Subject: Machine for cleaning escalator treads

We clean escalators in metro stations and shopping centres. The grooves in the treads fill with grit, and today our people brush them out by hand at night. We need a walk-behind tread cleaner that one person can handle, about 300 a year.

Our steps are 600 to 1,000 mm wide and 400 mm deep, with cleats at 9 mm pitch and grooves 10 mm deep. They run level for the last 800 mm before the comb, with their tops 27 to 45 mm below the landing. The closed escalator may run while we clean. One step may stand 4 mm proud of the next, and no metal may touch the cleats. Wheels must touch the landing at least 150 mm back from the comb's teeth.

The machine must fit a 600 mm escalator and clean a 1,000 mm one in two passes. It must reach the bottom of the grooves, take up grit and dirty water, and leave the steps damp, not wet. It carries 35 litres of solution, takes all of it back, and works 45 minutes on a fill.

Every landing has a 220 V, 50 Hz, 16 A socket within 15 m. Rated input is 1,900 W and protection IP24. An emergency stop must cut every drive, and nothing may restart by itself.

Between jobs it travels in lifts 1,400 mm deep, with its cleaning parts at least 30 mm off the floor. Empty, it may weigh 120 kg. The grips should be 800 to 1,050 mm high. Nobody should lift the cleaning unit by hand, and the machine must stay put while it works.

We can pay about 20,000 yuan a machine, and we don't want to fund heavy tooling. Processes and suppliers are up to you.

---

**1. Stand on the landing and let the treads come**

A machine that rides the steps would take some 140 kg, with water but without ballast, up a slope of 400 mm treads, and would need a climbing drive. Standing on the landing needs none: the running escalator carries every tread under a head that reaches over the comb.

The head is 500 mm wide, with bristles 482 mm long. From bristles to outermost edge it is 35 mm on the left and 43 mm on the right. On a 1,000 mm step that leaves 922 mm to brush, and two passes give 964 mm. A much wider head would not enter a 600 mm escalator. Over all, the machine is 560 mm wide.

**2. Mains, but not in the wet head**

A battery for 45 minutes holds 1.9 kW × 0.75 h = 1.4 kWh. In lead-acid at 35 Wh/kg that is 41 kg. It saves 19 kg of transformer and chokes, but still takes the machine from 112 to 134 kg, or to 126 kg without its ballast. Lithium would meet the mass and strain the price. So there is a 20 m cord.

Mains motors on the head would be lighter, but would take 220 V into the spray. A 1,000 VA safety transformer, two rectifiers and two chokes feed two 36 V motors instead. Transformer, rectifiers and chokes sit in a dry bay behind the wheels, where their mass balances the head.

**3. A lift that can't press**

The head weighs about 270 N. At its lowest the actuator needs 270 × 267 / 108 = 670 N, and it gives 1,500 N. Its self-locking screw needs no brake. The 50 mm stroke moves the head 60 mm up and 61 mm down from mid-position, in about 8 s.

A rigid joint would let the actuator push the head onto the treads and unload the wheels. Its pin therefore rides on acetal blocks in slots with 34 mm of travel. Once the head stands on the treads the actuator runs free, and only the head's weight presses.

At its 2,000 N peak the actuator lifts with about 850 N at the cross shaft. If the head catches at its left end, 320 mm from the middle, the 10 mm left arm takes (580 × 429 + 270 × 154) / 218 = 1,330 N. Where it is 32 mm deep, that makes 1,330 × 169 / 1,723 mm³ = 130 MPa. A 6 mm arm would reach 221 MPa, close to the 235 MPa yield of S235.

**4. Following the steps**

A top link parallel to the arms keeps the head level, and springs let it slide 3 mm each way. A gimbal allows 3° of roll. A star knob trims the head 3° each way to line it up with the grooves.

Two acetal runners carry the head. They keep the steel 7 mm above the cleats, or 5 mm when reset for worn bristles. Their ramps rise 11 mm, for steps that stand 4 mm proud.

**5. Spray, brush, then suck**

- **Spray:** two 70° fans dip 35° and land 146 mm ahead of the head, each about 280 mm wide, so they overlap.
- **Brushes:** two 105 mm rollers reach 12.5 mm into the 10 mm grooves. They turn toward each other at the tread and throw grit up a 19 mm throat into a slotted tray. A single roller would need a catcher on its open side.
- **Drive:** 2,800 rpm × 16/40 = 1,120 rpm. A 300 W motor gives 1.02 N m, or, after the belt's losses, 2.5 N m at the roller and 48 N at the bristle tips. Wet bristle drag is still to be measured.
- **Suction:** the shoe comes last, with a strip brush on each side of its 4 mm slot. The funnel deepens as it narrows, so above the leading brush's notch no section passes 1,950 mm². At an estimated 32 l/s the air rises at 16 m/s or more.

**6. Two tanks in one body**

Separate tanks end to end would lengthen the machine and shift its weight as the water changes tanks. Here the body is the solution tank, and the recovery tank sits in a well in its middle, over the axle. Two 0.33 l/min nozzles use 35 litres in 53 minutes. Stays tie the body's sides to the well, so that the water's pressure on the two cancels.

**7. Processes for 300 a year**

The price aim rules out injection tools for four large hollow shells. Body, recovery tank, lid and console are rotomoulded HDPE, which asks for even walls, generous radii and, in the deep wells, 2° of draft. The head and chassis are laser-cut and bent sheet, which needs no dedicated tools.

**Making**

- Chassis, arms and levers: S235, laser-cut, welded, powder coated; torque tube turned, its bush seats reamed after welding.
- Ballast plates: 20 mm S235, laser-cut, powder coated.
- Head frame, covers, tray and carrier: 304 sheet, laser-cut, bent where needed.
- Shafts, trunnion, bearing housings, swivel bush, spring seats and pilots: 304, turned.
- Runners and shoe frame: acetal, milled; drive plugs turned, then milled.
- Gimbal block: 6061, milled. Spray bar: 6061, sawn from extrusion and drilled.
- Rubber and foam pieces: die-cut.
- Handlebar, duct, hose stub and link tube: 304 tube, sawn. Springs and tray handle: 304, wound and bent.
- Standpipes, tank stays and drain spigot: HDPE, sawn or turned, then welded in.
- Slide blocks in acetal, console cover in ABS and electrics panel in galvanised steel: laser-cut.
- Filler cap: PA12, printed. Relay board: FR4.
- Bought: wheels, castors, locks, actuator, motors, belts, bearings, brushes, vacuum motor, pump, valve, nozzles, transformer, switchgear, hoses.

**Cables and hoses**

- All tubes and hoses stay outside the electrics bay; leads to the front leave it through glands or a socket.
- Two fans cool the bay: 370 W / (1.2 × 1,005 × 0.016 m³/s) = 19 K.
- The head's cable has a plug at the bay. Suction hose, solution tube and cable pass over the lift's torque tube.

**Assembly**

1. Weld and coat the chassis; fit glands, fans and the head's socket, then castors, axle and wheels.
2. Fit transformer, chokes, rectifiers, pump, valve and vacuum motor.
3. Fit top link, arms and actuator.
4. Build the head on a bench and pin it to the arms.
5. Lower on the body, then the recovery tank and lid.
6. Bolt on the console, connect, close, bolt on the ballast and test.

**Service**

One thumb screw frees the grit tray. With the tray out and two more thumb screws undone, the right side plate comes off with its bearings. One screw then frees each brush. The recovery tank stays in and is rinsed through its mouth.

**Check against the brief**

- 600 mm escalator: met, 560 mm, about 571 mm with the head turned fully.
- 1,000 mm in two passes: missed at the edges; the rollers cover 922 mm and leave 35 mm at the left skirting and 43 mm at the right. A corner brush sweeps 25 mm of the latter, but only 5 mm deep. Question to the buyer: may both edges be brushed by hand, with the escalator stopped?
- Groove bottoms: missed beside a step that stands 4 mm proud. There the reach falls to 8.5 mm, so a narrow strip is missed; on level steps new bristles reach the bottom. The bristles must be 1.5 mm longer. That closes the rear roller's gap to the rear wall, so this roller must move forward, but its motor has only 1 mm to the plenum. How far, and where the motor then goes, has to be worked out.
- Treads 27 to 45 mm down: met; the runners reach 48 mm, but only 46 mm once they are reset for worn bristles.
- No metal on cleats, 4 mm proud step: met by 3 mm as a proud step arrives, but by only 1 mm once the runners are reset for worn bristles. Their own wear comes off that, so they must be changed before it is used up.
- Wheels 150 mm from the comb: met, 181 mm from the tyres' contact to the runners' rear end, with the head lowest and turned.
- Grit and water taken up, steps damp: to be tested.
- 35 litres out and back: to be tested by filling both tanks.
- 45 minutes: met, 53.
- Socket within 15 m: met, 20 m cord.
- 1,900 W: to be measured at full brush load. If 80% of their input reaches the brushes and 85% the controls, vacuum, brushes and controls take 800 + 749 / 0.80 + 96 / 0.85 = 1,849 W. A 1,000 W vacuum motor would make that 2,049 W. The smaller one draws an estimated 34 × ∛0.8 = 32 l/s instead of 34, so the shoe's suction has to be tested.
- IP24: to be tested.
- Emergency stop: to be tested. It drops the main contactor and, through a contactor of their own, the 24 V controls until the key is turned. The controls draw up to 9.5 A while the actuator starts, too much for the button's 6 A contact, so stop button and key carry only the current of the two coils.
- No restart by itself: met after a stop or a power cut, as only the key closes the main contactor again. Not shown once a thermal cut-out cools or the tank is refilled, as the buttons latch: the cut-outs must be of a kind reset by hand, and the board must hold the pump off until its button is pressed anew.
- Lift 1,400 mm deep: met, about 1,210 mm without the cord, and about 1,220 mm with the head turned.
- 120 kg: not shown yet. The parts add up to about 112 kg, 8 kg of it ballast. Cord, hoses and leads must fit into the 8 kg that are left, so weigh the first machine.
- Brushes 30 mm up: met, 60 mm level and about 41 mm with float and roll at their stops.
- Grips: met, 922 mm.
- No lifting by hand: met under power, with 670 N needed of the actuator's 1,500 N; open after a power cut.
- Staying put: to be tested on wet floors. With all four wheels locked and friction of 0.4, (1,100 − 270) × 0.4 = 332 N holds against the treads' drag.
- Price: not costed, so the 20,000 yuan aren't shown; the parts list must be priced before release. Rotomoulding, untooled sheet metal and the cord serve it.

**Weak spots**

- With the wheels locked, a forward push of 112 × 9.81 × 0.163 / 0.922 = 194 N on the grips lifts the castors. There is no anti-tip roller. Without ballast 140 N would do it. Chokes fill the room over the castors, so two 4 kg plates sit outside on the bay's rear wall, clear of grilles and pedals. Whether they are enough has to be tested. If not, the axle must move forward, for which the comb's 150 mm leave 31 mm.
- After a power cut the head stays down. It floats, and the machine must be rolled back off the steps. But the landing lies 27 to 45 mm higher and the runners' ramps rise only 11 mm, so they may catch on the comb. The actuator needs a hand drive or a small battery, which isn't in the model yet.
- The transformer runs at 960 of its 1,000 VA. Its temperature in the warm bay has to be measured at full brush load; if it is too high, a larger one must go in.

The model that follows doesn't have the longer bristles; they, and the places of rear roller and motor, must be settled before release. I won't release it before the emergency stop and the push on the grips have been tested.

design.py (build123d, millimetres) builds the pieces and their assembly, and ends with product, the parts list, where each made piece names the folder of its shop programs. Its other words: bodies: what moves as one, the first standing still; joins: how the copies of a body hold; joints: a tree, each at 0 in the pose drawn; stops: copies that meet at the end of a range; loops: pins that close a linkage; couples: gears, screws, belts and cables; rolls: how it runs on the floor; springs: their two ends; cables: drawn only; order: each copy with the way it comes from, and how far; show: about six seconds of the product at work; along: threaded on before the wire is fixed; digs: goes into the ground; carries: the load of its use; yearly: how many are made in a year; spec: the ratings, loads, sizes and flows of such a product; drives: what moves each axis; tools: tool points with their payload. Part 1 of 5:

FILE: design.py
import math
from functools import cache

from build123d import *


# Body, which is the solution tank
BODY_WALL = 5
BODY_Z = 380  # underside
DECK_Z, DECK_TILT = 764, 5  # the lid's seat: its height at y = 0, and its rise to the rear
BACK_Y, BACK_TILT = 925, 9  # the rear wall: its foot and its lean
BODY_ROWS = [  # z, half width, nose, radius of the bow, radius of its corners
    (380, 190, 66, 1400, 112), (475, 192, 77, 900, 108), (570, 192, 95, 600, 100),
    (665, 190, 122, 420, 88), (760, 187, 163, 320, 72), (855, 183, 216, 290, 60)]
TAIL_R, FOOT_R, RIM_R, EDGE_R, ROOT_R = 40, 9, 9, 10, 3
RIB_HALF, RIB_FOOT, RIB_TOP, RIB_FLARE, RIB_R = 69, 60, (99, 728), 15, 10  # the rib down the nose
POCKET_HALF, POCKET_BACK, POCKET_R = 68, 200, 8
FILLER, FILLER_Y = (106, 46, 10), 152  # opening in the pocket's floor: width, length, corner
BADGE_D, BADGE_DEPTH, BADGE_Z = 98, 2, 613
PANEL_X, PANEL_RISE = 201, 17  # raised side panel; crest and root run from the rear top over the arc to the toe and heel
PANEL_CREST = [(800, 778), (500, 672), (285, 404), (868, 404)]
PANEL_ROOT = [(812, 812), (430, 700), (175, 393), (884, 393)]
PANEL_SKEW = 1.03  # of the wall's thickness, for the panel's slanted flanks
STAYS, STAY_L = [(430, 545), (620, 545)], 49  # y and z of the ties between each side and the well
STAY_DRIVE = (4, 6, 12)  # two holes for the spin welder's pins: diameter, depth, apart
WELL_HALF, WELL_Y, WELL_R, LEDGE_Z = 144, (256, 788), 70, 465  # foot of the well for the recovery tank
HATCH_HALF, HATCH_Y, HATCH_R = 102, (305, 766), 40  # opening in the ledge
RECESS_HALF, RECESS_Y, RECESS_Z, RECESS_R = 122, (135, 786), 430, 60  # recess under it, for the raised head
DRAFT = 2  # of well, recess, hatch and recovery tank
BODY_BOLTS = [(x, y) for x in (-152, 152) for y in (416, 860)]
TANK_INSERT, TANK_INSERT_SINK = (22, 22, 17), 3  # blind spin-weld bosses M8: outside, length, thread; their cone
OUTLET_AT, BODY_DRAIN_AT, LEVEL_AT = (156, 475), (156, 580), (-156, 540)  # ports in the floor, all outside the bay
OUTLET_D, LEVEL_D, DRAIN_TURN = 20, 23, 45

# Recovery tank
TANK_WALL, TANK_PLAY, TANK_R, TANK_DROP = 6, 4, 14, 4
BEAD_Y, BEAD_R, BEAD_DEPTH = (440, 610), 60, 12
STIFFENER, LID_STIFFENERS = (30, 16, 8), (102, (370, 470, 570, 670))  # width, depth, edge; half length, y
SUMP_HALF, SUMP_FRONT, SUMP_DEEP, SUMP_R = 35, 375, 18, 9  # the trough in the floor, with the drain at its rear end
MOUTH_HALF, MOUTH_Y, MOUTH_R = 108, (305, 740), 50
HOSE_BORE, PIPE_WALL, DRAIN_D = 38, 2, 20
INLET_AT, TANK_DRAIN_AT = (-75, 575), (-14, 592)
PIPE_L, INLET_Z, AIR_Z, CUFF_GRIP = 298, 432, 444, 30  # the standpipes, and the heights of their feet
CAGE_OFF, CAGE_TURN = 76, 35  # the float cage, from the blower's standpipe
SPIGOT_L, SPIGOT_FLANGE, ELBOW_FLANGE = 35, (50, 3), (34, 3)
SEAL_GRIP, SEAL_LIP, SEAL_HIGH = 8, 13, 8.5

# Lid
LID_WALL, LID_GAP = 4, 4
LID_HALF, LID_Y, LID_BOW, LID_CORNER = 184, (168, 808), 310, 60
CROWN_Y, CROWN_HIGH, CROWN_ALONG, CROWN_ACROSS = 680, 58, 5800, 800
RIDGE_ROWS = [(176, 24), (205, 46), (245, 59), (320, 73), (400, 82), (480, 86), (560, 88), (630, 87), (695, 84), (755, 78), (815, 70)]  # y, height
RIDGE_HALF, RIDGE_FLANK = 68, 38
LID_EDGE_R, LID_FOOT_R = 16, 7
LID_VENTS, LID_VENT_D, RELIEF_AT, RELIEF_D = [(-40, 780), (40, 780)], 25, (50, 420), 32
BUFFERS, BUFFER_HOLE = [(-110, 223), (110, 223)], 6
HINGE_X, HINGE_L, HINGE_R, HINGE_LEAF, HINGE_HOLE, HINGE_PITCH = 112, 60, 6, 29, 19, 36

# Console
CONSOLE_WALL, CONSOLE_DEEP, CONSOLE_R = 4, 140, 15
CONSOLE_TOP, CONSOLE_Y, CONSOLE_HALF = 956, (1006, 1142), 84
CABINET_HALF, CABINET_UP, NECK_Z = 135, 355, (745, 815)
CONSOLE_BADGE_D, CONSOLE_BADGE_DOWN = 94, 74
DOOR_HALF, DOOR_UP, DOOR_LAP = 100, (25, 315), 20  # opening in the rear
GASKET_FREE, GASKET_T = 6, 4
DOOR_SCREWS = [(x, up) for x in (-110, 110) for up in (30, 170, 310)] + [(0, 15), (0, 325)]
PANEL_T, PANEL_BOLTS = 2, [(x, up) for x in (-82, 82) for up in (45, 295)]
RAIL_UP, RAIL_L, RAIL_STUDS, EARTH_AT = 222, 190, (-70, 70), (82, 100)
MODULE_W, MAIN_X, VACUUM_X, BRUSHES_X, STARTER_X, CONTROLS_X = 18, 80, 62, 44, 17, -10  # DIN 43880 modules on the rail
SUPPLY, SUPPLY_X = (63, 125, 113.5), -52
BOARD, BOARD_UP, BOARD_HOLES, BOARD_LIFT = (130, 80, 1.6), 92, (120, 70), 8
BOARD_PLUGS = {"controls": (-36, 33), "supply": (0, 33), "brushes": (18, 33), "vacuum": (32, 33),
               "actuator": (-34, -33), "fans": (-20, -33), "pump": (-6, -33), "valve": (10, -33), "level": (33, -33), "lowered": (47, -33)}
DUCT_AT, DUCT_HOLE = (0, 1000), 70  # cable way into the chassis
CORD_AT, CAPS_AT, BREAKERS_AT = (300, 42), [(310, 36), (310, 96)], [(150, 45), (150, 75), (150, 105)]  # on the console's sides: up and out
DRAIN_HOSES, CLIP_FOOT, BREAKER_NECK, BREAKER_TAB = (24, 45), 7, 12, (20, 22)  # the last: its reach and depth
BAR_AT, BAR_D, BAR_WALL, BAR_L, GRIP_D = (1085, 922), 25, 2, 410, 33
BAR_PIN = (8, 50)
SWITCH_Y, SWITCH_X, SWITCH_PLATE = 1052, (-47, -16, 15, 46), (136, 52)
STOP_Z, STOP_X, STOP_PLATE = 890, (-30, 30), (136, 64)
FACIA_T, FACIA_EDGE, DOOR_T = 1.5, 7, 3

# Chassis: a narrow frame between the wheels, and a wide bay behind them
STEEL_T, BAY_T, FRAME_HALF, BAY_HALF = 4, 3, 126, 170
FRAME_Y, BAY_Y, FLOOR_Z = (400, 1110), 640, 136
DECK_HALF, FORK_HALF, PORT_NOTCH = 176, 112, (135, 450, 625)  # the notch for the tank's ports: x and two y
SERVICE_Y, SERVICE_Z, SERVICE_LAP, SERVICE_T = (785, 1020), (160, 350), 14, 1.5  # openings in the bay's sides, and their covers
AXLE_AT, AXLE_D, AXLE_HALF, WHEEL_X = (495, 80), 20, 199, 133.5
LOCK_REACH, LOCK_ANGLE, LOCK_SHOE, LOCK_OFF, LOCK_PAST, LOCK_HOLES = 108, 70, 24, 40, 8, 48  # wheel locks
CASTOR_AT, CASTOR_PLATE, CASTOR_WINDOW = (120, 1020), (2 * BAY_HALF, 160, 8), (100, 130)
BLOWER_AT, BLOWER_D, BLOWER_HIGH, BLOWER_NECK, BLOWER_LUG, BLOWER_INLET = (0, 690), 145, 62, 88, 84, (46, 17)
BLOWER_MOTOR_L, BLOWER_GASKET, BLOWER_GASKET_T = 90, [(106, 0, 11), (0, 61, 53), (-106, 0, 11), (0, -61, 53)], (2, 1.6)  # the gasket's corners with their radii; free and fitted
TRANSFORMER_AT, TRANSFORMER, TRANSFORMER_HOLES = (0, 1030), (174, 140, 152), (124, 100)
CHOKES, CHOKE, CHOKE_HOLES = [(128, 215), (-128, 215)], (78, 96, 86), (60, 76)  # x and z on the bay's rear wall
BALLAST, BALLAST_Z, BALLAST_HOLES = (112, 228, 20), 258, (80, 190)  # each of two plates outside on this wall, between the grilles
RECTIFIERS = [(90, 860), (-90, 860)]
PUMP_AT, VALVE_AT, SOCKET_AT = (10, 185), (-90, 215), (100, 205)  # x and z outside the bay's front wall
EARTH_SCREWS, BLOWER_EARTH, TRANSFORMER_EARTH = [(-40, 920), (0, 820), (30, 920)], (0, 6), (30, -10)  # in the floor, for the cord, blower and transformer; on these two
FAN_AT, EXITS, GRILLE, GRILLE_HOLE, LOUVRE_PITCH = (712, 200), [(-110, 317), (110, 317)], (98, 2, 10), 6, 9  # y and z in the bay's sides, x and z in its rear wall; side, flange, height
BAY_BAFFLE_Z, BAY_DRAINS, KEY_WAY = 310, [(-155, 656), (155, 656)], 18
BAY_HOLES, WAY_D = [(-104, 330), (104, 330)], 32  # x and z of the glands
WALL_LEADS = [{"pump": (4, 2.8, 1.7), "valve": (4, 0, -3.2), "level": (3, -2.8, 1.7)}, {"actuator": (5, -2.3, 0), "lowered": (3, 3.3, 0)}]  # diameter and place in each gland
HOSE_WAY, HOSE_WAY_D, TUBE_WAY, DRILL_WAY = (598, 268), 56, (560, 345), 12  # y and z in the chassis' sides

# Lift
PIVOT, CROSS = Vector(0, 452, 252), Vector(0, 172, 224)  # the arms' axis, and the cross shaft on their ends
LINK_SHIFT = Vector(0, 75, 70)  # from the arms to the top link
PIVOT_D, CROSS_D, TUBE_D, TUBE_WALL = 20, 16, 32, 5
ARM_X, ARM_T, ARM_ARCH = 104, 10, 9
LEVER_L, LEVER_LEAN, ACTUATOR_X, ACTUATOR_DIP, FORK_GAP = 120, 10, 70, 6, 21
STROKE, SINK, ACTUATOR_IN = 50, 25, 155  # the last of the stroke lets the head down to the treads, which run below the landing
PIN_WASHER, SLIDE_BLOCK, SLIDE_HOLE, SLIDE_PLAY = (6.4, 18, 1.6), (14, 12), 5.9, 0.3  # the block: between its ends' centres, and across; it is tight on the pin
PIN_PLAY = 1.1  # the actuator pins' end play over the welded forks, before coating
RISE = 34  # the pin's travel in the levers' slots: on the treads the head floats 61 down and 22 up
LINK_X, LINK_L, LINK_HOLE, TRUNNION_D, FLAT_AF, FLAT_L = 22.6, 325, 10.2, 22, 15, 26
LINK_TUBE = (12, 1.5, 175)  # diameter, wall, length
SPRING_WIRE, SPRING_D, SPRING_COILS, SPRING_L, FLOAT = 3.5, 22, 6, 37, 3  # 35 N/mm
SPRING_FREE, BALANCE_FREE = 41, 46  # 140 N and 310 N as fitted: they carry the head's overhang
BALANCE_AT, BALANCE_ARM, BALANCE_SCREW_X, SPRING_PILOT = (58, 132), (24, 8), 8.5, (13.5, 5, 8)
GIMBAL_BORE, ROLL_THREAD, BALANCE_THREAD, KEY_HOLE = 18, (12, 15), (14, 17), 7  # the key reaches the swivel screw through the block
GIMBAL_HALF, ROLL_Z, ROLL_RANGE, TRIM_RANGE = 15, 206, 3, 3
CARRIER_T, CARRIER_Y, LUG_X = 4, (121, 200), 92

# Head, about its own middle plane. The treads run toward the machine: they pass spray, both rollers and, last, the suction shoe.
HEAD_X, HEAD_Z, HEAD_HALF, HEAD_DEEP, HEAD_TOP, HEAD_FOOT = -45, 8, 250, 245, 178, 12
LEDGE_Y, LEDGE_TOP = 32, 137
SIDE_T, SKIN_T, FRONT_T, END_T, FLANGE_W = 4, 2, 1.5, 5, 24
SLOT_X, SLOT_Z, SLOT, NECK_W = 116, 115, (122, 30), 18
FRONT_SCREWS = [(x, z) for x in (-237, 237) for z in (26, 51, 76)]
STRIP_X, STRIP_Z, STRIP_HALF, STRIP_END = (-194, -97, 0, 97, 194), 20, 223, 228
BAND_X, BAND_Z, BAND_HOLES, TOP_SCREW = (-202.5, -67.5, 67.5, 202.5), 166, [(-185, 160), (185, 160)], (233, 125)
REAR_X, LIP_Z, LIP_NOTCH = (-202.5, -115, 115, 202.5), 159, 95  # the cover's rear lip
MANIFOLD, MANIFOLD_Y, GALLERY_D, MANIFOLD_SCREWS = (270, 22), 19, 6.8, [(-20, 25.5), (20, 25.5)]
PAD_HALF, PAD_Y = 30, (3.5, 30)
PORT_THREAD, PORT_DRILL, BAR_THREAD, PORT_SEAL = 8, 12, (10, 13), (10, 14, 1.5)  # depths in the spray bar, and the ports' sealing rings
BEAM_Y, KNOB_X, STUB_X, STUB_TOP = 138, -146, -10, 214
GLAND_AT, BLANK_AT = (198, 68), (-114, 87)
COVER_NOTCH, COVER_NOTCH_Y = (3, 18), (72, 214)  # in the top cover's left edge
HANDLE_Y, HANDLE_SPAN, HANDLE_OUT, HANDLE_D, HANDLE_TILT = 97, 114, 42, 8, 35
CORNER, CORNER_Z, CORNER_SCREWS = (31, 26), (32, 90), [(19, 100), (19, 126)]
BLOCK_SIDE, BLOCK_REAR = [(-10, 42), (-10, 80)], [(HEAD_HALF + 17, 54), (HEAD_HALF + 17, 68)]
GUARD_OUT, GUARD_OUTLINE = 23.5, [(21, HEAD_FOOT), (238, HEAD_FOOT), (238, 166), (46, 166), (21, 72)]
GUARD_POSTS = [(41, 110), (138, 148), (124, 60), (226, 84)]
ROLLER_Y, ROLLER_Z, ROLLER_D, CORE_D, CORE_BORE, ROLLER_HALF = (61, 187), 45, 105, 50, 44, 243
HOOD_Z, PLENUM_W, THROAT_Y, DEFLECTOR = 102, 54, 134, 21
DUCT, DUCT_WALL, DUCT_Z = (60, 20), 1.5, 158
SHOE_T, SHOE_OUTSIDE, SHOE_INSIDE = 10, [(246, 48), (68, 174)], [(234, 34), (48, 167)]  # the right half of the funnel
SHOE_STEPS = [(0, 4), (90, 6), (115, 8), (135, SHOE_T)]  # the funnel deepens as it narrows: from this z, so deep
COMB_Z, SHOE_STUDS = 22, [(s * x, z) for s in (-1, 1) for x, z in ((194, 74), (85, 151))]
BRUSH_BACK, BRISTLES_T, BRUSH_SET, INLET_DIP, BRISTLES_ROOT = (6, 16), 3, 2, 5, 3  # the shoe's strip brushes; the leading one's dip into the grooves; the depth of their channel
FINGER_HALF, FINGER_Y, FINGER_Z, FINGER_SCREWS = 240, 6.5, (94.5, 117), [(x, 111) for x in (-202.5, 0, 202.5)]
VENT_W, VENT_PITCH, SIDE_VENTS = 6, 10, [(84, 122, 36, 5), (202, 137, 62, 3)]  # the motors' air: middle, height and number of slots
REAR_VENT, HOOD_VENT = (197, 134, 40, 8), (174, 125, 120, 11)  # inlets on the right, and outlets on the left
BAFFLE_Y, BAFFLE_Z, BAFFLE_HOLE, BAFFLE_T = (-40, 36.5), (-38, 37), 58, 6  # about a motor's axis
TRAY_Y, TRAY_Z, TRAY_T, THUMB_AT = (135, 162), (124, 140), 1, (175, 120)
SIEVE_Y, SIEVE_SLOT, SIEVE_ROW, SIEVE_WINDOW, SIEVE_BAYS = 148.5, (1.2, 13), (10, 7), (68, 15), (80, 6)  # the tray's drain slots and the windows under them: size, pitch and number
IDLER_SCREWS, IDLER_PINS, IDLER_PIN = [(46, 116), (230, 116)], [(46, 146), (230, 150)], (6, 12)
RUBBER_T, STRIP_FOOT, STRIP_TURN = 2, 6, (6, 24)
GLIDE_T, GLIDE_Y, GLIDE_TOP, GLIDE_RAMP = 15, (5, 285), 32, (20, 11)
GLIDE_SCREWS, GLIDE_SET, GLIDE_CLEAR = [(y, 21) for y in (19, 124, 229)], 2, 33.5  # the last: round housing and belt
GLIDE_WASHER = (5.3, 15, 1)  # ISO 7093: it bridges the runner's slot
TREAD_Z, COMB_DEPTH = 5, 10  # the escalator's cleats: their tops and height
HOUSING_D, HOUSING_L, HOUSING_FLANGE, HOUSING_T, HOUSING_PCD, BEARING_IN = 42, 24, 64, 3, 52, 3.6
SHAFT_D, JOURNAL_D, PLUG_X, PLUG_L, SPLINE = 20, 15, 210, 30, (4, 3)
PULLEY_W, PULLEY_HUB, PULLEY_SPACER, IDLER_RELIEF = 16, 12, 4.5, 1.5
PLUG_PIN_L, BRUSH_SCREW = 40, 9  # the brush's screw, from its plug's middle
MOTOR_D, MOTOR_L, MOTOR_PCD, MOTOR_BACK, MOTOR_SHAFT = 70, 160, 52, 14, 8
BELT_PITCH, BELT_W, BELT_TEETH, BIG_TEETH, SMALL_TEETH, BELT_C = 5, 15, 67, 40, 16, 95.6  # HTD 5M
JUNCTION_AT, CROSSING_AT = (120, 88), (75, 158)

# Standard parts
PITCH = {3: 0.5, 4: 0.7, 5: 0.8, 6: 1, 8: 1.25, 10: 1.5}
CLEAR = {3: 3.4, 4: 4.5, 5: 5.5, 6: 6.6, 8: 9}
FLATS = {3: 5.5, 4: 7, 5: 8, 6: 10, 8: 13}
COUNTERSINK = {4: 9, 8: 18}  # ISO 10642
CLIPS = {15: (14.3, 1, 2.2, 3.6), 20: (19, 1.2, 2.6, 4),  # DIN 471: groove, thickness, width, lug
         16: (15, 1.5, 29, 12.6)}  # DIN 6799, which goes on from the side: groove, thickness, outside, gap
RIVET_NUT = (7, 14)  # M5, closed: outside, length
INSERT_SINK, CLINCH_HOLE = 1.5, 5.4
WELD_NUT, WELD_NUT_HOLE = (14, 5.6, 0.9), 10.5  # DIN 929 M8: flats, height, collar
TAG_T, TAG_R, TAG_L = 0.8, 2.5, 17  # ring terminal M4
SINKS = {RIVET_NUT[0]: INSERT_SINK, TANK_INSERT[0]: TANK_INSERT_SINK}  # hole and the depth of its countersink

# Castor, as sold
SWIVEL_CASTOR_BRAKE_D = 100  # wheel diameter
SWIVEL_CASTOR_BRAKE_W = 32  # tread width
SWIVEL_CASTOR_BRAKE_H = 128  # total height, floor to plate top
SWIVEL_CASTOR_BRAKE_PL = 100  # plate length
SWIVEL_CASTOR_BRAKE_PW = 85  # plate width
SWIVEL_CASTOR_BRAKE_PT = 3  # plate thickness
SWIVEL_CASTOR_BRAKE_HX = 80  # bolt holes apart, along the plate's length
SWIVEL_CASTOR_BRAKE_HY = 60  # bolt holes apart, along its width
SWIVEL_CASTOR_BRAKE_HOLE = 9  # bolt hole
SWIVEL_CASTOR_BRAKE_OFF = 38  # axle behind the swivel axis
SWIVEL_CASTOR_BRAKE_HUB = 44  # hub length, between the fork's legs
SWIVEL_CASTOR_BRAKE_AXLE = 10  # axle bolt
SWIVEL_CASTOR_BRAKE_T = 2.5  # fork sheet thickness
SWIVEL_CASTOR_BRAKE_RACE = 64  # diameter of the swivel bearing
SWIVEL_CASTOR_BRAKE_RH = 10  # height of the swivel bearing

# Wheel, as sold
WHEEL_D = 160  # diameter over the tread
WHEEL_W = 40  # tread width
WHEEL_HUB = 58  # hub length, along the axle
WHEEL_BORE = 20  # bore for the axle
WHEEL_ROLLERS = 12  # rollers, 0 for a plain bush
WHEEL_SEAT = 30  # bearing's outside diameter
WHEEL_BOSS = 43  # hub diameter
WHEEL_RIM = 126  # diameter under the tread
WHEEL_WALL = 4.5  # thickness of web, ribs and rim
WHEEL_RIBS = 8  # ribs a side

# Star knob, as sold
STAR_KNOB_D = 40  # diameter over the lobes
STAR_KNOB_H = 26  # height
STAR_KNOB_HUB = 14  # hub diameter
STAR_KNOB_HUB_H = 13  # hub's face to the lobes' underside
STAR_KNOB_THREAD = 8  # thread diameter
STAR_KNOB_PITCH = 1.25  # thread pitch
STAR_KNOB_INSERT = 9  # diameter of the steel moulded in
STAR_KNOB_STUD = 20  # stud length below the hub (0: threaded bush)
STAR_KNOB_BORE = 14  # thread depth of the bush (in a knob with a stud: depth of its anchor)

# Bore circlip, as sold
INTERNAL_CIRCLIP_T = 1.5  # ring thickness
INTERNAL_CIRCLIP_LUG = 5.4  # height of the lugs, across the ring
INTERNAL_CIRCLIP_B = 3.4  # ring's width opposite the gap
INTERNAL_CIRCLIP_HOLE = 2.5  # plier holes
INTERNAL_CIRCLIP_GROOVE = 37  # groove diameter
INTERNAL_CIRCLIP_GAP = 6.8  # gap between the lugs, fitted

# Fan, as sold
FAN_S = 92  # side of the square frame
FAN_T = 25  # depth of the frame
FAN_P = 82.5  # pitch of the four screw holes
FAN_HOLE = 4.3  # screw hole
FAN_FL = 4  # thickness of each of the two flanges
FAN_BORE = 88.2  # air duct's inner diameter
FAN_HUB = 37  # rotor hub's diameter
FAN_BLADES = 7  # blades
FAN_ARMS = 4  # struts that hold the motor
FAN_ARM = 3  # depth of the struts

# Worked out from the sizes above
X, Y, Z = Vector(1, 0, 0), Vector(0, 1, 0), Vector(0, 0, 1)
MIN, MAX = (Align.CENTER, Align.CENTER, Align.MIN), (Align.CENTER, Align.CENTER, Align.MAX)
DECK = Plane((0, 0, DECK_Z), X, Z.rotate(Axis.X, DECK_TILT))
BACK = Plane((0, BACK_Y, BODY_Z), -X, Y.rotate(Axis.X, BACK_TILT))
RIB_FACE = Plane((0, RIB_FOOT, BODY_Z), X, Vector(0, BODY_Z - RIB_TOP[1], RIB_TOP[0] - RIB_FOOT))
PLATE_Z, TANK_TOP = BODY_Z - BAY_T, DECK.offset(-TANK_DROP)
STAY_X = PANEL_X - PANEL_SKEW * BODY_WALL - STAY_L
SUMP = Plane((*TANK_DRAIN_AT, LEDGE_Z - SUMP_DEEP), X, Z)
MAST, TRUNNION = CROSS + LINK_SHIFT, PIVOT + LINK_SHIFT
LINK_WAY, ARM_L = (PIVOT - CROSS).normalized(), (PIVOT - CROSS).length
LEVER_WAY, ACTUATOR_WAY = Z.rotate(Axis.X, LEVER_LEAN), -Y.rotate(Axis.X, -ACTUATOR_DIP)
LIFT = STROKE - SINK
LEVER_PIN = PIVOT + LEVER_WAY * LEVER_L + X * ACTUATOR_X
ANCHOR_PIN = LEVER_PIN - ACTUATOR_WAY * (ACTUATOR_IN + LIFT)
HEAD_IN, SWIVEL_X = HEAD_HALF - SIDE_T, -HEAD_X
END_X, REAR_Y, PLENUM_Y = HEAD_IN - END_T, HEAD_DEEP - SKIN_T, (BEAM_Y - PLENUM_W / 2, BEAM_Y + PLENUM_W / 2)
SHOE_GAP, COMB_Y, INLET_HALF = SHOE_T - BRUSH_BACK[0], REAR_Y + SHOE_T + FRONT_T, SHOE_INSIDE[0][0] - 1
COMB_STUDS = [(x, COMB_Z) for x in STRIP_X]
SHOULDER_X = HEAD_HALF + HOUSING_T - BEARING_IN - 11
MOTOR_RISE = math.sqrt(BELT_C ** 2 - MOTOR_BACK ** 2)
MOTORS = [(y + MOTOR_BACK, ROLLER_Z + MOTOR_RISE) for y in ROLLER_Y]
HOUSING_SCREWS = [(HOUSING_PCD / 2 * math.cos(a), HOUSING_PCD / 2 * math.sin(a)) for a in map(math.radians, (90, 210, 330))]
MOTOR_SCREWS = [(MOTOR_PCD / 2 * math.cos(a), MOTOR_PCD / 2 * math.sin(a)) for a in map(math.radians, (45, 135, 225, 315))]
TAB_Y = (CARRIER_Y[0] - 1 - CARRIER_T, CARRIER_Y[1] + 1 + CARRIER_T)  # inner faces of the centre bracket
GIMBAL_Y = (TAB_Y[0] + 1.2, TAB_Y[1] - 1.2)
HINGE_AT = (LID_Y[1] + HINGE_R, HINGE_R)
HINGE_SCREWS = [s * HINGE_X + k * HINGE_PITCH / 2 for s in (-1, 1) for k in (-1, 1)]
CARRIER_Z = HEAD_Z + HEAD_TOP
BALANCE_Z = CARRIER_Z + CARRIER_T + SPRING_L
LOCK_WAY = Y.rotate(Axis.X, LOCK_ANGLE)
LOCK = Vector(0, *AXLE_AT) + LOCK_WAY * LOCK_REACH
LOCK_SCREWS = [tuple(LOCK + X.cross(LOCK_WAY) * s * LOCK_HOLES / 2)[1:] for s in (-1, 1)]
TRANSFORMER_FEET = [(s * TRANSFORMER_HOLES[0] / 2, k * TRANSFORMER_HOLES[1] / 2) for s in (-1, 1) for k in (-1, 1)]
TRANSFORMER_SCREWS = [(TRANSFORMER_AT[0] + x, TRANSFORMER_AT[1] + y) for x, y in TRANSFORMER_FEET]
BOARD_SCREWS = [(s * BOARD_HOLES[0] / 2, k * BOARD_HOLES[1] / 2) for s in (-1, 1) for k in (-1, 1)] + [(0, 0)]
CASTOR_BOLTS = [(s * CASTOR_AT[0] + i * SWIVEL_CASTOR_BRAKE_HX / 2, k * SWIVEL_CASTOR_BRAKE_HY / 2) for s in (-1, 1) for i in (-1, 1) for k in (-1, 1)]
PUMP_SCREWS = [(PUMP_AT[0] + x, PUMP_AT[1] + y) for x in (-30, 30) for y in (-18, 18)]
VALVE_SCREWS = [(VALVE_AT[0] + x, VALVE_AT[1]) for x in (-21, 21)]
CHOKE_FEET = [(s * CHOKE_HOLES[0] / 2, k * CHOKE_HOLES[1] / 2) for s in (-1, 1) for k in (-1, 1)]
CHOKE_SCREWS = [(x + a, z + b) for x, z in CHOKES for a, b in CHOKE_FEET]
BALLAST_SCREWS = [(s * BALLAST_HOLES[0] / 2, BALLAST_Z + k * BALLAST_HOLES[1] / 2) for s in (-1, 1) for k in (-1, 1)]
FAN_SCREWS = [(s * FAN_P / 2, k * FAN_P / 2) for s in (-1, 1) for k in (-1, 1)]
BLOWER_Z = BODY_Z + BLOWER_GASKET_T[1]
SERVICE_SCREWS = [(y, z) for y in (SERVICE_Y[0] - SERVICE_LAP / 2, sum(SERVICE_Y) / 2, SERVICE_Y[1] + SERVICE_LAP / 2) for z in (SERVICE_Z[0] - SERVICE_LAP / 2, SERVICE_Z[1] + SERVICE_LAP / 2)]


def tan(degrees):
    return math.tan(math.radians(degrees))


def sec(degrees):
    return 1 / math.cos(math.radians(degrees))


def at(point, axis=Z, x=None):
    """A place: its origin, its z axis and, where it matters, its x axis."""
    axis = Vector(axis)
    return Plane(point, x if x is not None else Y if abs(axis.X) > 0.9 else X, axis).location


def rounded(points, radii=0, inset=0):
    """A polygon with a radius at each corner, drawn in by inset."""
    face = Face(Wire.make_polygon(points))
    face = face if face.normal_at().Z > 0 else Face(Wire.make_polygon(points[::-1]))
    for point, r in zip(points, radii if isinstance(radii, (list, tuple)) else [radii] * len(points)):
        if r:
            face = face.fillet_2d(r, [min(face.vertices(), key=lambda v: (Vector(v) - Vector(point)).length)])
    return Face(face.outer_wire().offset_2d(-inset)) if inset else face


def oblong(x0, x1, y0, y1, r=0, grow=0):
    return rounded([(x0 - grow, y0 - grow), (x1 + grow, y0 - grow), (x1 + grow, y1 + grow), (x0 - grow, y1 + grow)], r + grow if r else 0)


def taut(circles):
    """The outline drawn tight round circles (centre, radius), which are taken counter-clockwise."""
    runs = []
    for (a, r), (b, s) in zip(circles, circles[1:] + circles[:1]):
        out = (b - a).normalized().rotate(Axis.Z, -math.degrees(math.acos((r - s) / (b - a).length)))
        runs.append(Edge.make_line(a + out * r, b + out * s))
    return Face(Wire(runs + [Edge.make_tangent_arc(a @ 1, a % 1, b @ 0) for a, b in zip(runs, runs[1:] + runs[:1])]))


def folded(line, t):
    """The section of a sheet t thick that lies left of a line, bent at each corner on an inner radius of t."""
    line = [Vector(p) for p in line]
    lefts = [Z.cross(b - a).normalized() for a, b in zip(line, line[1:])]
    mitres = [lefts[0], *((a + b) / (1 + a.dot(b)) for a, b in zip(lefts, lefts[1:])), lefts[-1]]
    radii = [0, *(2 * t if a.cross(b).Z > 0 else t for a, b in zip(lefts, lefts[1:])), 0]
    far = [p + m * t for p, m in zip(line, mitres)]
    return rounded(line + far[::-1], radii + [r and 3 * t - r for r in radii[::-1]])


def prism(face, plane, start, end):
    return Solid.extrude(plane.offset(start) * face, plane.z_dir * (end - start))


def rim(shape, plane):
    """The edges of a shape that lie in a plane."""
    return [e for e in shape.edges() if all(abs(plane.to_local_coords(e @ t).Z) < 1e-3 for t in (0, 0.37, 1))]


def holes(plane, points, d, reach=8):
    """Cutters for holes through a wall that lies within reach of a plane."""
    return [Solid.make_cylinder(d / 2, 2 * reach, Plane(plane.from_local_coords((*p, -reach)), plane.x_dir, plane.z_dir)) for p in points]


def turned(profile):
    """A solid of revolution about z, from points (radius, z)."""
    return Solid.revolve(Plane.XZ * rounded(profile), 360, Axis.Z)


def wall_holes(groups, reach=8):
    """Cutters for groups of holes in a moulded wall; those for rivet nuts and bosses are countersunk."""
    cutters = [h for group in groups for h in holes(*group, reach)]
    for plane, points, d in groups:
        if d in SINKS:
            cutters += [plane.location * Pos(*p, -SINKS[d]) * Solid.make_cone(d / 2, d / 2 + 2 * SINKS[d], 2 * SINKS[d]) for p in points]
    return cutters


def corners(size, edge):
    return [(s * (size[0] / 2 - edge), k * (size[1] / 2 - edge)) for s in (-1, 1) for k in (-1, 1)]


def across(y):
    """The upright plane at y, with the product's x and z as its axes."""
    return Plane.XZ.offset(-y)


# Rotomoulded pieces. Each has a form(w): the mould's room at w = 0, and the room inside the wall at w = wall.

def plan(half, front, rear, bow, corner, tail):
    """The outline of body and lid from above: a bowed nose, straight sides and a square tail."""
    a = math.asin((half - corner) / (bow - corner))
    right = [(bow * math.sin(a), front + bow - bow * math.cos(a)), (half, front + bow - (bow - corner) * math.cos(a)), (half, rear - tail), (half - tail, rear)]
    points = right + [(-x, y) for x, y in right[::-1]]
    with BuildLine() as outline:
        for start, end, r in zip(points, points[1:] + points[:1], (corner, 0, tail, 0, tail, 0, corner, bow)):
            if r:
                RadiusArc(start, end, -r)
            else:
                Line(start, end)
    return Face(outline.wire())


@cache
def hull(w):
    sections = []
    for k, (z, half, nose, bow, corner) in enumerate(BODY_ROWS):
        below, above = BODY_ROWS[max(k - 1, 0)], BODY_ROWS[min(k + 1, len(BODY_ROWS) - 1)]
        lean = math.hypot(1, (above[2] - below[2]) / (above[0] - below[0]))
        rear = BACK_Y - (z - BODY_Z) * tan(BACK_TILT) - w * sec(BACK_TILT)
        sections.append(Pos(0, 0, z) * plan(half - w, nose + w * lean, rear, bow - w, corner - w, TAIL_R - w).outer_wire())
    top, foot = DECK.offset(-w), Plane.XY.offset(BODY_Z + w)
    shape = Solid.make_loft(sections).split(top, Keep.BOTTOM)
    shape = shape.split(foot) if w else shape
    return shape.fillet(RIM_R - w, rim(shape, top))


@cache
def nose_rib(w):
    deep = 130
    root = RIB_HALF + deep * tan(RIB_FLARE)
    section = rounded([(-RIB_HALF, 0), (RIB_HALF, 0), (root, deep), (-root, deep)], [RIB_R, RIB_R, 0, 0], w)
    top, foot = Plane.XY.offset(RIB_TOP[1] - w), Plane.XY.offset(BODY_Z + w)
    rib = prism(section, Plane(RIB_FACE.origin, X, RIB_FACE.y_dir), -30, 400).split(top, Keep.BOTTOM).split(foot)
    return rib.fillet(RIB_R - 1 - w, [e for e in rim(rib, top) if RIB_FACE.to_local_coords(e.center()).Z > 20 - deep])


def side_panel(w):
    inward = [(-0.4, -0.2), (0, 0), (0.5, 0.6), (-0.5, 0.6)]
    wires = []
    for x, points in ((PANEL_X - PANEL_RISE, PANEL_ROOT), (PANEL_X, PANEL_CREST)):
        top, arc, toe, heel = [Vector(x - w * PANEL_SKEW, y + dy * w, z + dz * w) for (y, z), (dy, dz) in zip(points, inward)]
        wires.append(Wire([Edge.make_three_point_arc(top, arc, toe), Edge.make_line(toe, heel), Edge.make_line(heel, top)]))
    panel = Solid.make_loft(wires, ruled=True)
    return panel.fillet(EDGE_R - w, panel.edges().sort_by(Axis.X)[3:])


def drafted(outline, foot, mouth):
    """An upright prism that widens from its outline toward its mouth."""
    shape = prism(outline, Plane.XY, foot, mouth)
    return shape.draft(shape.faces().filter_by(Plane.XY, reverse=True), Plane.XY.offset(foot), math.copysign(DRAFT, foot - mouth))


def pit(outline, floor, mouth, r, draft=False):
    """An upright hollow with a rounded floor."""
    hollow = drafted(outline, floor, mouth) if draft else prism(outline, Plane.XY, floor, mouth)
    return hollow.fillet(r, rim(hollow, Plane.XY.offset(floor)))


def stiffened(form, z, half, places, w):
    """With grooves across its underside, which keep it flat against the vacuum."""
    wide, deep, edge = STIFFENER
    form -= [pit(oblong(-half, half, y - wide / 2, y + wide / 2, 12, w), z + deep + w, z - 10, 6 + w) for y in places]
    underside = form.faces().filter_by(Plane.XY).sort_by(Axis.Z)[0]
    return form.fillet(edge - w, [e for wire in underside.inner_wires() for e in wire.edges()])


def badge_seat(d, w):
    r = d / 2 + w / 4
    return turned([(0, -w - BADGE_DEPTH), (r - 4, -w - BADGE_DEPTH), (r + 4, BADGE_DEPTH - w), (0, BADGE_DEPTH - w)])


@cache
def body_form(w=0):
    flare = 100 * tan(RIB_FLARE)
    pocket = rounded([(-POCKET_HALF - flare, POCKET_BACK - 100), (POCKET_HALF + flare, POCKET_BACK - 100), (POCKET_HALF, POCKET_BACK), (-POCKET_HALF, POCKET_BACK)], 9, -w)
    with BuildPart() as form:
        add(hull(w))
        add(pit(pocket, RIB_TOP[1] - w, 900, 3 + w), mode=Mode.SUBTRACT)
        fillet(form.edges(Select.NEW), POCKET_R - w)
        add(nose_rib(w))
        waist = Plane.XY.offset(RIB_TOP[1] - RIB_R - 2)
        low = form.part.split(waist, Keep.BOTTOM)
        roots = [e for e in new_edges(hull(w), nose_rib(w), combined=low) if e.bounding_box().size.Z > 1]
        add(low.fillet(ROOT_R + w, roots))
        fillet(rim(form.part, Plane.XY.offset(BODY_Z + w)), FOOT_R - w)
        add([side_panel(w), side_panel(w).mirror(Plane.YZ)])
        fillet(form.edges(Select.NEW), ROOT_R + w)
        add(RIB_FACE.location * Pos(0, BADGE_Z - BODY_Z) * badge_seat(BADGE_D, w), mode=Mode.SUBTRACT)
        add(pit(oblong(-WELL_HALF, WELL_HALF, *WELL_Y, WELL_R, w), LEDGE_Z - w, 900, 8 + w, True), mode=Mode.SUBTRACT)
        add(pit(oblong(-RECESS_HALF, RECESS_HALF, *RECESS_Y, RECESS_R, w), RECESS_Z + w, 300, 8 + w, True), mode=Mode.SUBTRACT)
        add(drafted(oblong(-HATCH_HALF, HATCH_HALF, *HATCH_Y, HATCH_R, w), LEDGE_Z + 1, BODY_Z), mode=Mode.SUBTRACT)
        fillet([e for face in form.faces().filter_by(lambda f: f.is_planar and abs(f.normal_at().Z) > 0.9) for wire in face.inner_wires() for e in wire.edges()], EDGE_R - w)
    return form.part


def filler_outline(grow=0):
    return oblong(-FILLER[0] / 2, FILLER[0] / 2, -FILLER[1] / 2, FILLER[1] / 2, FILLER[2], grow)


def body_holes():
    """Plane, places and diameter of each group of drilled holes; the plane's z points out of the wall."""
    floor = Plane((0, 0, BODY_Z), X, -Z)
    under = lambda points: [(x, -y) for x, y in points]
    return [(floor, under(BODY_BOLTS), TANK_INSERT[0]), (BACK, PANEL_BOLTS, TANK_INSERT[0]),
            *[(Plane((s * STAY_X, 0, 0), -Y * s, -X * s), [(-s * y, z) for y, z in STAYS], TANK_INSERT[0]) for s in (-1, 1)],
            (floor, under([OUTLET_AT]), OUTLET_D), (floor, under([BODY_DRAIN_AT]), DRAIN_D), (floor, under([LEVEL_AT]), LEVEL_D),
            (DECK, [(x, HINGE_AT[0] + HINGE_HOLE) for x in HINGE_SCREWS], RIVET_NUT[0])]


def make_body():
    with BuildPart() as body:
        add(body_form())
        add(body_form(BODY_WALL), mode=Mode.SUBTRACT)
        add(prism(Pos(0, FILLER_Y) * filler_outline(), Plane.XY, RIB_TOP[1] - BODY_WALL - 1, RIB_TOP[1] + 1), mode=Mode.SUBTRACT)
        add(wall_holes(body_holes()), mode=Mode.SUBTRACT)
    return body.part


STAY_PROFILE = [(0, -STAY_L), (TANK_INSERT[0] / 2 - 1, -STAY_L), (TANK_INSERT[0] / 2, 1 - STAY_L), (TANK_INSERT[0] / 2, -TANK_INSERT_SINK), (TANK_INSERT[0] / 2 + TANK_INSERT_SINK, 0), (0, 0)]


def make_tank_stay():
    """Spun in from the well: its tip welds to the inside of the side panel, and its cone to the well's wall, so that the water's pressure on the two cancels."""
    d, deep, apart = STAY_DRIVE
    with BuildPart() as stay:
        add(shaft(STAY_PROFILE))  # it does the work of a kiss-off, which a mould of two halves can't draw
        with GridLocations(apart, 0, 2, 1):
            add(turned([(0, 0), (d / 2, 0), (d / 2, -deep), (0, -deep - d / 2 / tan(59))]), mode=Mode.SUBTRACT)
    return stay.part


def sump(w):
    x, y = TANK_DRAIN_AT
    floor = SUMP.offset(w)
    trough = prism(oblong(x - SUMP_HALF, x + SUMP_HALF, SUMP_FRONT, y + SUMP_HALF, SUMP_HALF - 3, -w), Plane.XY, LEDGE_Z - 2 * SUMP_DEEP, LEDGE_Z + 2 * TANK_WALL).split(floor)
    return trough.fillet(SUMP_R - w, rim(trough, floor))


@cache
def recovery_tank_form(w=0):
    top, foot = TANK_TOP.offset(-w), Plane.XY.offset(LEDGE_Z + w)
    with BuildSketch() as outline:
        add(oblong(-WELL_HALF, WELL_HALF, *WELL_Y, WELL_R, -TANK_PLAY - w))
        with Locations([(s * (WELL_HALF - TANK_PLAY + BEAD_R - BEAD_DEPTH), y) for s in (-1, 1) for y in BEAD_Y]):
            Circle(BEAD_R + w, mode=Mode.SUBTRACT)  # beads that stiffen the sides
        fillet([v for v in outline.vertices() if min(abs(v.Y - y) for y in BEAD_Y) < BEAD_R], BEAD_R / 2 - w)
    with BuildPart() as form:
        add(drafted(outline.sketch.face(), LEDGE_Z + w, 900))
        split(bisect_by=top, keep=Keep.BOTTOM)
        fillet(rim(form.part, top) + rim(form.part, foot), TANK_R - w)
        add(sump(w))
        fillet(form.edges(Select.NEW), ROOT_R + w)
    return form.part


def mouth_outline(grow=0):
    return oblong(-MOUTH_HALF, MOUTH_HALF, *MOUTH_Y, MOUTH_R, grow)


def recovery_tank_holes():
    floor = Plane((0, 0, LEDGE_Z), X, -Z)
    return [(floor, [(x, -y) for x, y in (INLET_AT, BLOWER_AT)], HOSE_BORE), (SUMP.reverse(), [(0, 0)], HOSE_BORE)]


def make_recovery_tank():
    with BuildPart() as tank:
        add(recovery_tank_form())
        add(recovery_tank_form(TANK_WALL), mode=Mode.SUBTRACT)
        extrude(TANK_TOP * mouth_outline(), 8, both=True, mode=Mode.SUBTRACT)
        add(wall_holes(recovery_tank_holes()), mode=Mode.SUBTRACT)
    return tank.part


def crown(w):
    """All that lies under the lid's top, which is arched both ways."""
    r, reach = CROWN_ACROSS - w, 220
    low = CROWN_HIGH - CROWN_ACROSS + math.sqrt(r * r - reach * reach)
    with BuildSketch(across(CROWN_Y)) as arch:
        with BuildLine():
            ThreePointArc((-reach, low), (0, CROWN_HIGH - w), (reach, low))
            Polyline((reach, low), (reach, -200), (-reach, -200), (-reach, low))
        make_face()
    axis = Axis((0, CROWN_Y, CROWN_HIGH - CROWN_ALONG), X)
    return Solid.revolve(arch.sketch.face(), 16, axis).rotate(axis, -8)


def ridge(w):
    sections, deep = [], 70
    root = RIDGE_HALF + deep * tan(RIDGE_FLANK)
    for k, (y, high) in enumerate(RIDGE_ROWS):
        before, after = RIDGE_ROWS[max(k - 1, 0)], RIDGE_ROWS[min(k + 1, len(RIDGE_ROWS) - 1)]
        sink = w * (math.hypot(1, (after[1] - before[1]) / (after[0] - before[0])) - 1)
        section = rounded([(-RIDGE_HALF, 0), (-root, -deep), (root, -deep), (RIDGE_HALF, 0)], [8, 0, 0, 8], w)
        sections.append(Pos(0, y, high - sink) * (Plane.XZ * section.outer_wire()))
    ends = rounded([(LID_Y[0] + 16, 12), (LID_Y[1] - 6, 12), (LID_Y[1] - 6, 42), (LID_Y[1] - 85, 130), (LID_Y[0] + 16, 130)], [0, 0, 30, 0, 0], w)
    return Solid.make_loft(sections) & prism(ends, Plane.YZ, -150, 150)


@cache
def lid_form(w=0):
    outline = plan(LID_HALF - w, LID_Y[0] + w, LID_Y[1] - w, LID_BOW - w, LID_CORNER - w, TAIL_R - w)
    with BuildPart() as form:
        extrude(Plane.XY.offset(w) * outline, 150, dir=Z)
        add(crown(w), mode=Mode.INTERSECT)
        fillet(form.faces().filter_by(GeomType.PLANE, reverse=True).sort_by(SortBy.AREA)[-1].edges(), LID_EDGE_R - w)
        fillet(rim(form.part, Plane.XY.offset(w)), LID_FOOT_R - w)
        add(ridge(w))
    return stiffened(form.part, 0, *LID_STIFFENERS, w)


def lid_holes():
    under, rear = Plane((0, 0, 0), X, -Z), Plane((0, LID_Y[1], 0), -X, Y)
    groups = [(under, [(x, -y) for x, y in points], d) for points, d in ((LID_VENTS, LID_VENT_D), ([RELIEF_AT], RELIEF_D), (BUFFERS, BUFFER_HOLE))]
    return [*groups, (rear, [(x, HINGE_R + HINGE_HOLE - LID_GAP) for x in HINGE_SCREWS], RIVET_NUT[0])]


def make_lid():
    """It lies on two buffers, with the seal's lip against its underside; the relief valve draws its air through the hollow."""
    with BuildPart() as lid:
        add(lid_form())
        add(lid_form(LID_WALL), mode=Mode.SUBTRACT)
        add(wall_holes(lid_holes()), mode=Mode.SUBTRACT)
    return lid.part


def on_back(x, up, out):
    return BACK.from_local_coords((x, up, out))


SWITCH_FACE = Plane((0, SWITCH_Y, CONSOLE_TOP), X, Z)
STOP_FACE = Plane((0, CONSOLE_Y[1], STOP_Z), -X, Y)
DOOR_FACE = BACK.offset(CONSOLE_DEEP)


@cache
def console_form(w=0):
    """Lies on the wall that is bolted to the body, with z to the rear."""
    knee, brow = on_back(0, CABINET_UP, 0), Vector(0, CONSOLE_Y[0], CONSOLE_TOP)
    heel = on_back(0, CABINET_UP, CONSOLE_DEEP)
    side = [(BACK_Y, BODY_Z), (BACK_Y + CONSOLE_DEEP * sec(BACK_TILT), BODY_Z), (heel.Y, heel.Z), (CONSOLE_Y[1], STOP_Z - 50), (CONSOLE_Y[1], CONSOLE_TOP), (brow.Y, brow.Z), (knee.Y, knee.Z)]
    right = [(CABINET_HALF, 300), (CABINET_HALF, NECK_Z[0]), (CONSOLE_HALF, NECK_Z[1]), (CONSOLE_HALF, 1000)]
    front = right + [(-x, z) for x, z in right[::-1]]
    slope = (knee - brow).normalized()
    with BuildPart() as form:
        extrude(Plane.YZ * rounded(side, [17, 17, 20, 25, 17, 17, 30], w), 150, both=True)
        add(prism(rounded(front, [0, 40, 40, 0] * 2, w), across(0), -1200, -800), mode=Mode.INTERSECT)
        fillet([e for e in form.edges() if abs(e.center().X) > 50 and (abs((e % 0.5).Y) < 0.9999 or not 400 < e.center().Z < 900)], CONSOLE_R - w)
        add(at(brow + slope * CONSOLE_BADGE_DOWN, slope.cross(X)) * badge_seat(CONSOLE_BADGE_D, w), mode=Mode.SUBTRACT)
    return BACK.to_local_coords(form.part)


def door_outline(grow=0):
    return oblong(-DOOR_HALF, DOOR_HALF, *DOOR_UP, 8, grow)


def console_holes():
    flank = lambda s, x, point: Plane((s * x, point[0], point[1]), Y, X * s)
    (cord,), caps, breakers = [[tuple(on_back(0, *p))[1:] for p in points] for points in ([CORD_AT], CAPS_AT, BREAKERS_AT)]
    groups = [(SWITCH_FACE, [(x, 0) for x in SWITCH_X], 27), (SWITCH_FACE, corners(SWITCH_PLATE, FACIA_EDGE), RIVET_NUT[0]), (SWITCH_FACE, [(0, BAR_AT[0] - SWITCH_Y)], BAR_PIN[0]),
              (STOP_FACE, [(x, 0) for x in STOP_X], 44), (STOP_FACE, corners(STOP_PLATE, FACIA_EDGE), RIVET_NUT[0]),
              (DOOR_FACE, DOOR_SCREWS, RIVET_NUT[0]), (BACK.reverse(), [(x, -up) for x, up in PANEL_BOLTS], CLEAR[8]),
              (Plane((*DUCT_AT, BODY_Z), X, -Z), [(0, 0)], DUCT_HOLE), (flank(-1, CABINET_HALF, cord), [(0, 0)], 16.2), *[(flank(-1, CABINET_HALF, p), [(0, 0)], BREAKER_NECK + 0.2) for p in breakers],
              *[(flank(s, CONSOLE_HALF, BAR_AT), [(0, 0)], BAR_D) for s in (-1, 1)], *[(flank(1, CABINET_HALF, cap), [(0, 0)], RIVET_NUT[0]) for cap in caps]]
    return [(Plane(BACK.location.inverse() * plane.location), points, d) for plane, points, d in groups]

def make_console():
    with BuildPart() as console:
        add(console_form())
        add(console_form(CONSOLE_WALL), mode=Mode.SUBTRACT)
        extrude(Pos(0, 0, CONSOLE_DEEP) * door_outline(), 6, both=True, mode=Mode.SUBTRACT)
        add(wall_holes(console_holes(), 6), mode=Mode.SUBTRACT)
    return console.part


def make_filler_cap():
    with BuildPart() as cap:
        extrude(filler_outline(6), 2)
        extrude(filler_outline(), -8)
        chamfer(cap.edges().group_by(Axis.Z)[0], 1)
        extrude(filler_outline(-2.5).moved(Pos(0, 0, -1)), -8, mode=Mode.SUBTRACT)
        with Locations((0, 14, 2)):
            Box(40, 3, 7, align=MIN)  # finger grip
        Cylinder(1, 10, mode=Mode.SUBTRACT)  # vent
    return cap.part


def tube(d, wall, length):
    with BuildPart() as piece:
        with BuildSketch():
            Circle(d / 2)
            Circle(d / 2 - wall, mode=Mode.SUBTRACT)
        extrude(amount=length)
    return piece.part


def make_standpipe():
    return tube(HOSE_BORE, PIPE_WALL, PIPE_L)


SPIGOT_PROFILE = [(HOSE_BORE / 2 - 1, -SPIGOT_L), (HOSE_BORE / 2, 2 - SPIGOT_L), (HOSE_BORE / 2, -SPIGOT_FLANGE[1]), (SPIGOT_FLANGE[0] / 2, -SPIGOT_FLANGE[1]),
                  (SPIGOT_FLANGE[0] / 2, 0), (HOSE_BORE / 2, 0), (HOSE_BORE / 2, TANK_WALL - 1), (HOSE_BORE / 2 - 0.5, TANK_WALL)]


def make_drain_spigot():
    """Spin-welded under the sump by its flange; its bore is that of the pipe that the dirt comes in by."""
    bore = HOSE_BORE / 2 - PIPE_WALL
    with BuildPart() as spigot:
        add(turned([(bore, -SPIGOT_L), *SPIGOT_PROFILE, (bore, TANK_WALL)]))
    return spigot.part


# Console fittings

def make_handlebar():
    with BuildPart() as bar:
        add(tube(BAR_D, BAR_WALL, BAR_L))
        add(holes(Plane.XZ, [(0, BAR_L / 2)], BAR_PIN[0], BAR_D), mode=Mode.SUBTRACT)
    return bar.part


def facia(size, switches):
    """It is bedded on sealant."""
    with BuildPart() as plate:
        with BuildSketch():
            RectangleRounded(*size, 6)
            for x, d in switches:
                with Locations((x, 0)):
                    Circle(d / 2, mode=Mode.SUBTRACT)
            with Locations(corners(size, FACIA_EDGE)):
                Circle(CLEAR[5] / 2, mode=Mode.SUBTRACT)
        extrude(amount=FACIA_T)
    return plate.part


def make_switch_plate():
    return facia(SWITCH_PLATE, zip(SWITCH_X, (6.4, 19.2, 19.2, 19.2)))


def make_stop_plate():
    return facia(STOP_PLATE, [(x, 22.3) for x in STOP_X])  # IEC 60947-5-1 holes


def make_console_cover():
    """It shuts on a gasket; the cabinet's 20 W leave through its walls and the cable way."""
    with BuildPart() as cover:
        with BuildSketch():
            add(oblong(-DOOR_HALF - DOOR_LAP, DOOR_HALF + DOOR_LAP, DOOR_UP[0] - DOOR_LAP, DOOR_UP[1] + DOOR_LAP, 10))
            with Locations(DOOR_SCREWS):
                Circle(CLEAR[5] / 2, mode=Mode.SUBTRACT)
        extrude(amount=DOOR_T)
    return cover.part


def make_electrics_panel():
    with BuildPart() as panel:
        with BuildSketch():
            add(door_outline(-3))
            with Locations(PANEL_BOLTS):
                Circle(CLEAR[8] / 2, mode=Mode.SUBTRACT)
            with Locations(EARTH_AT, *[(x, RAIL_UP) for x in RAIL_STUDS]):
                Circle(2, mode=Mode.SUBTRACT)  # clinch studs M4
            with Locations([(x, BOARD_UP + y) for x, y in BOARD_SCREWS]):
                Circle(2.1, mode=Mode.SUBTRACT)  # clinch standoffs M3
        extrude(amount=PANEL_T)
    return panel.part


def make_relay_board():
    with BuildPart() as board:
        with BuildSketch():
            Rectangle(*BOARD[:2])
            with Locations(BOARD_SCREWS):
                Circle(1.6, mode=Mode.SUBTRACT)
        extrude(amount=BOARD[2])
    return board.part


# Chassis

def make_chassis_side():
    """Drawn with the product's y and z as x and y."""
    y, z = AXLE_AT
    outline = [(FRAME_Y[0] + 15, PLATE_Z), (FRAME_Y[0] + 15, 215), (y - 34, z - 28), (y + 34, z - 28), (BAY_Y, FLOOR_Z + 2 * BAY_T), (BAY_Y, PLATE_Z)]
    with BuildPart() as side:
        with BuildSketch():
            add(rounded(outline, [0, 40, 25, 25, 0, 0]))
            with Locations(AXLE_AT):
                Circle(AXLE_D / 2 + 0.1, mode=Mode.SUBTRACT)
            with Locations((PIVOT.Y, PIVOT.Z)):
                Circle(4.2, mode=Mode.SUBTRACT)
            with Locations(LOCK_SCREWS):
                Circle(CLEAR[6] / 2, mode=Mode.SUBTRACT)
            with Locations((TRUNNION.Y, TRUNNION.Z)):
                Circle(23 / 2, mode=Mode.SUBTRACT)  # seat of a bush 20 x 23
            with Locations(TUBE_WAY):
                Circle(WAY_D / 2, mode=Mode.SUBTRACT)
            with Locations(HOSE_WAY):
                Circle(HOSE_WAY_D / 2, mode=Mode.SUBTRACT)
            with Locations((ANCHOR_PIN.Y, ANCHOR_PIN.Z)):
                Circle(DRILL_WAY / 2, mode=Mode.SUBTRACT)  # the drill's way to the actuator's lugs, and its jig bush's seat
        extrude(amount=STEEL_T)
    return side.part


def make_bay_side():
    with BuildPart() as side:
        with BuildSketch():
            add(rounded([(BAY_Y, PLATE_Z), (BAY_Y, FLOOR_Z), (FRAME_Y[1], FLOOR_Z), (FRAME_Y[1], PLATE_Z)], [0, 2 * BAY_T, 2 * BAY_T, 0]))
            add(oblong(*SERVICE_Y, *SERVICE_Z, 15), mode=Mode.SUBTRACT)
            with Locations(SERVICE_SCREWS):
                Circle(2, mode=Mode.SUBTRACT)  # tapped
            with Locations(FAN_AT):
                Circle(FAN_BORE / 2, mode=Mode.SUBTRACT)
                with Locations(FAN_SCREWS):
                    Circle(GRILLE_HOLE / 2, mode=Mode.SUBTRACT)
        extrude(amount=BAY_T)
    return side.part


def make_bay_cover():
    with BuildPart() as cover:
        with BuildSketch():
            add(oblong(SERVICE_Y[0] - SERVICE_LAP, SERVICE_Y[1] + SERVICE_LAP, SERVICE_Z[0] - SERVICE_LAP, SERVICE_Z[1] + SERVICE_LAP, 7))
            with Locations(SERVICE_SCREWS):
                Circle(CLEAR[4] / 2, mode=Mode.SUBTRACT)
        extrude(amount=SERVICE_T)
    return cover.part


def make_chassis_tub():
    """The dry bay of the electrics: no tube or hose enters it. Two fans drive 16 l/s through it, so that its 370 W warm the air by less than 20 K."""
    floor, front, rear = Plane.XY.offset(FLOOR_Z), across(BAY_Y), across(FRAME_Y[1])
    with BuildPart() as tub:
        extrude(Plane.YZ * folded([(BAY_Y, PLATE_Z), (BAY_Y, FLOOR_Z), (FRAME_Y[1], FLOOR_Z), (FRAME_Y[1], PLATE_Z)], BAY_T), BAY_HALF, both=True)
        add(holes(front, [*BAY_HOLES, SOCKET_AT], 20.2) + holes(rear, CHOKE_SCREWS, CLEAR[5]) + holes(rear, EXITS, FAN_BORE), mode=Mode.SUBTRACT)
        add(holes(front, PUMP_SCREWS + VALVE_SCREWS, 4) + holes(floor, EARTH_SCREWS, 4) + holes(rear, [(x + a, z + b) for x, z in EXITS for a, b in FAN_SCREWS], 5), mode=Mode.SUBTRACT)  # tapped
        add(holes(floor, RECTIFIERS + BAY_DRAINS, CLEAR[5]) + holes(floor, TRANSFORMER_SCREWS, CLEAR[8]), mode=Mode.SUBTRACT)
        add(holes(floor, BODY_BOLTS[1::2], KEY_WAY), mode=Mode.SUBTRACT)  # the key's way to the body's screws, plugged after
        add(holes(rear, BALLAST_SCREWS, WELD_NUT_HOLE), mode=Mode.SUBTRACT)
    return tub.part


def make_bay_baffle():
    """It parts the blower motor's inlet, which the fans feed, from its outlets, whose air passes under the deck to the rear."""
    with BuildPart() as baffle:
        with BuildSketch():
            add(oblong(-BAY_HALF, BAY_HALF, BAY_Y + BAY_T, SERVICE_Y[0]))
            with Locations(BLOWER_AT):
                Circle(BLOWER_NECK / 2 + 1, mode=Mode.SUBTRACT)
        extrude(amount=SERVICE_T)
    return baffle.part


def make_blower_gasket():
    """It keeps what is spilt on the deck from the blower's motor."""
    with BuildPart() as gasket:
        with BuildSketch():
            add(rounded([p[:2] for p in BLOWER_GASKET], [p[2] for p in BLOWER_GASKET]))
            Circle(BLOWER_NECK / 2 + 0.5, mode=Mode.SUBTRACT)
            with GridLocations(2 * BLOWER_LUG, 0, 2, 1):
                Circle(CLEAR[6] / 2, mode=Mode.SUBTRACT)
        extrude(amount=BLOWER_GASKET_T[0])
    return gasket.part


def make_chassis_deck():
    (front, rear), (x, y0, y1) = FRAME_Y, PORT_NOTCH
    right = [(FORK_HALF, BAY_Y - 4), (FORK_HALF, front), (DECK_HALF, front), (DECK_HALF, y0), (x, y0), (x, y1), (DECK_HALF, y1), (DECK_HALF, rear + 6)]
    with BuildPart() as deck:
        with BuildSketch():
            add(rounded(right + [(-x, y) for x, y in right[::-1]], 8))
            with Locations(DUCT_AT):
                Circle(DUCT_HOLE / 2, mode=Mode.SUBTRACT)
            with Locations(BLOWER_AT):
                Circle(BLOWER_NECK / 2 + 1, mode=Mode.SUBTRACT)
                with GridLocations(2 * BLOWER_LUG, 0, 2, 1):
                    Circle(CLEAR[6] / 2, mode=Mode.SUBTRACT)
            with Locations(BODY_BOLTS):
                Circle(CLEAR[8] / 2, mode=Mode.SUBTRACT)
        extrude(amount=BAY_T)
    return deck.part


def make_castor_plate():
    with BuildPart() as plate:
        with BuildSketch():
            RectangleRounded(*CASTOR_PLATE[:2], 10)
            RectangleRounded(*CASTOR_WINDOW, 10, mode=Mode.SUBTRACT)
            with Locations(CASTOR_BOLTS):
                Circle(4, mode=Mode.SUBTRACT)  # tapped M8
            with Locations([(x, y - CASTOR_AT[1]) for x, y in TRANSFORMER_SCREWS]):
                Circle(CLEAR[8] / 2, mode=Mode.SUBTRACT)
        extrude(amount=CASTOR_PLATE[2])
    return plate.part
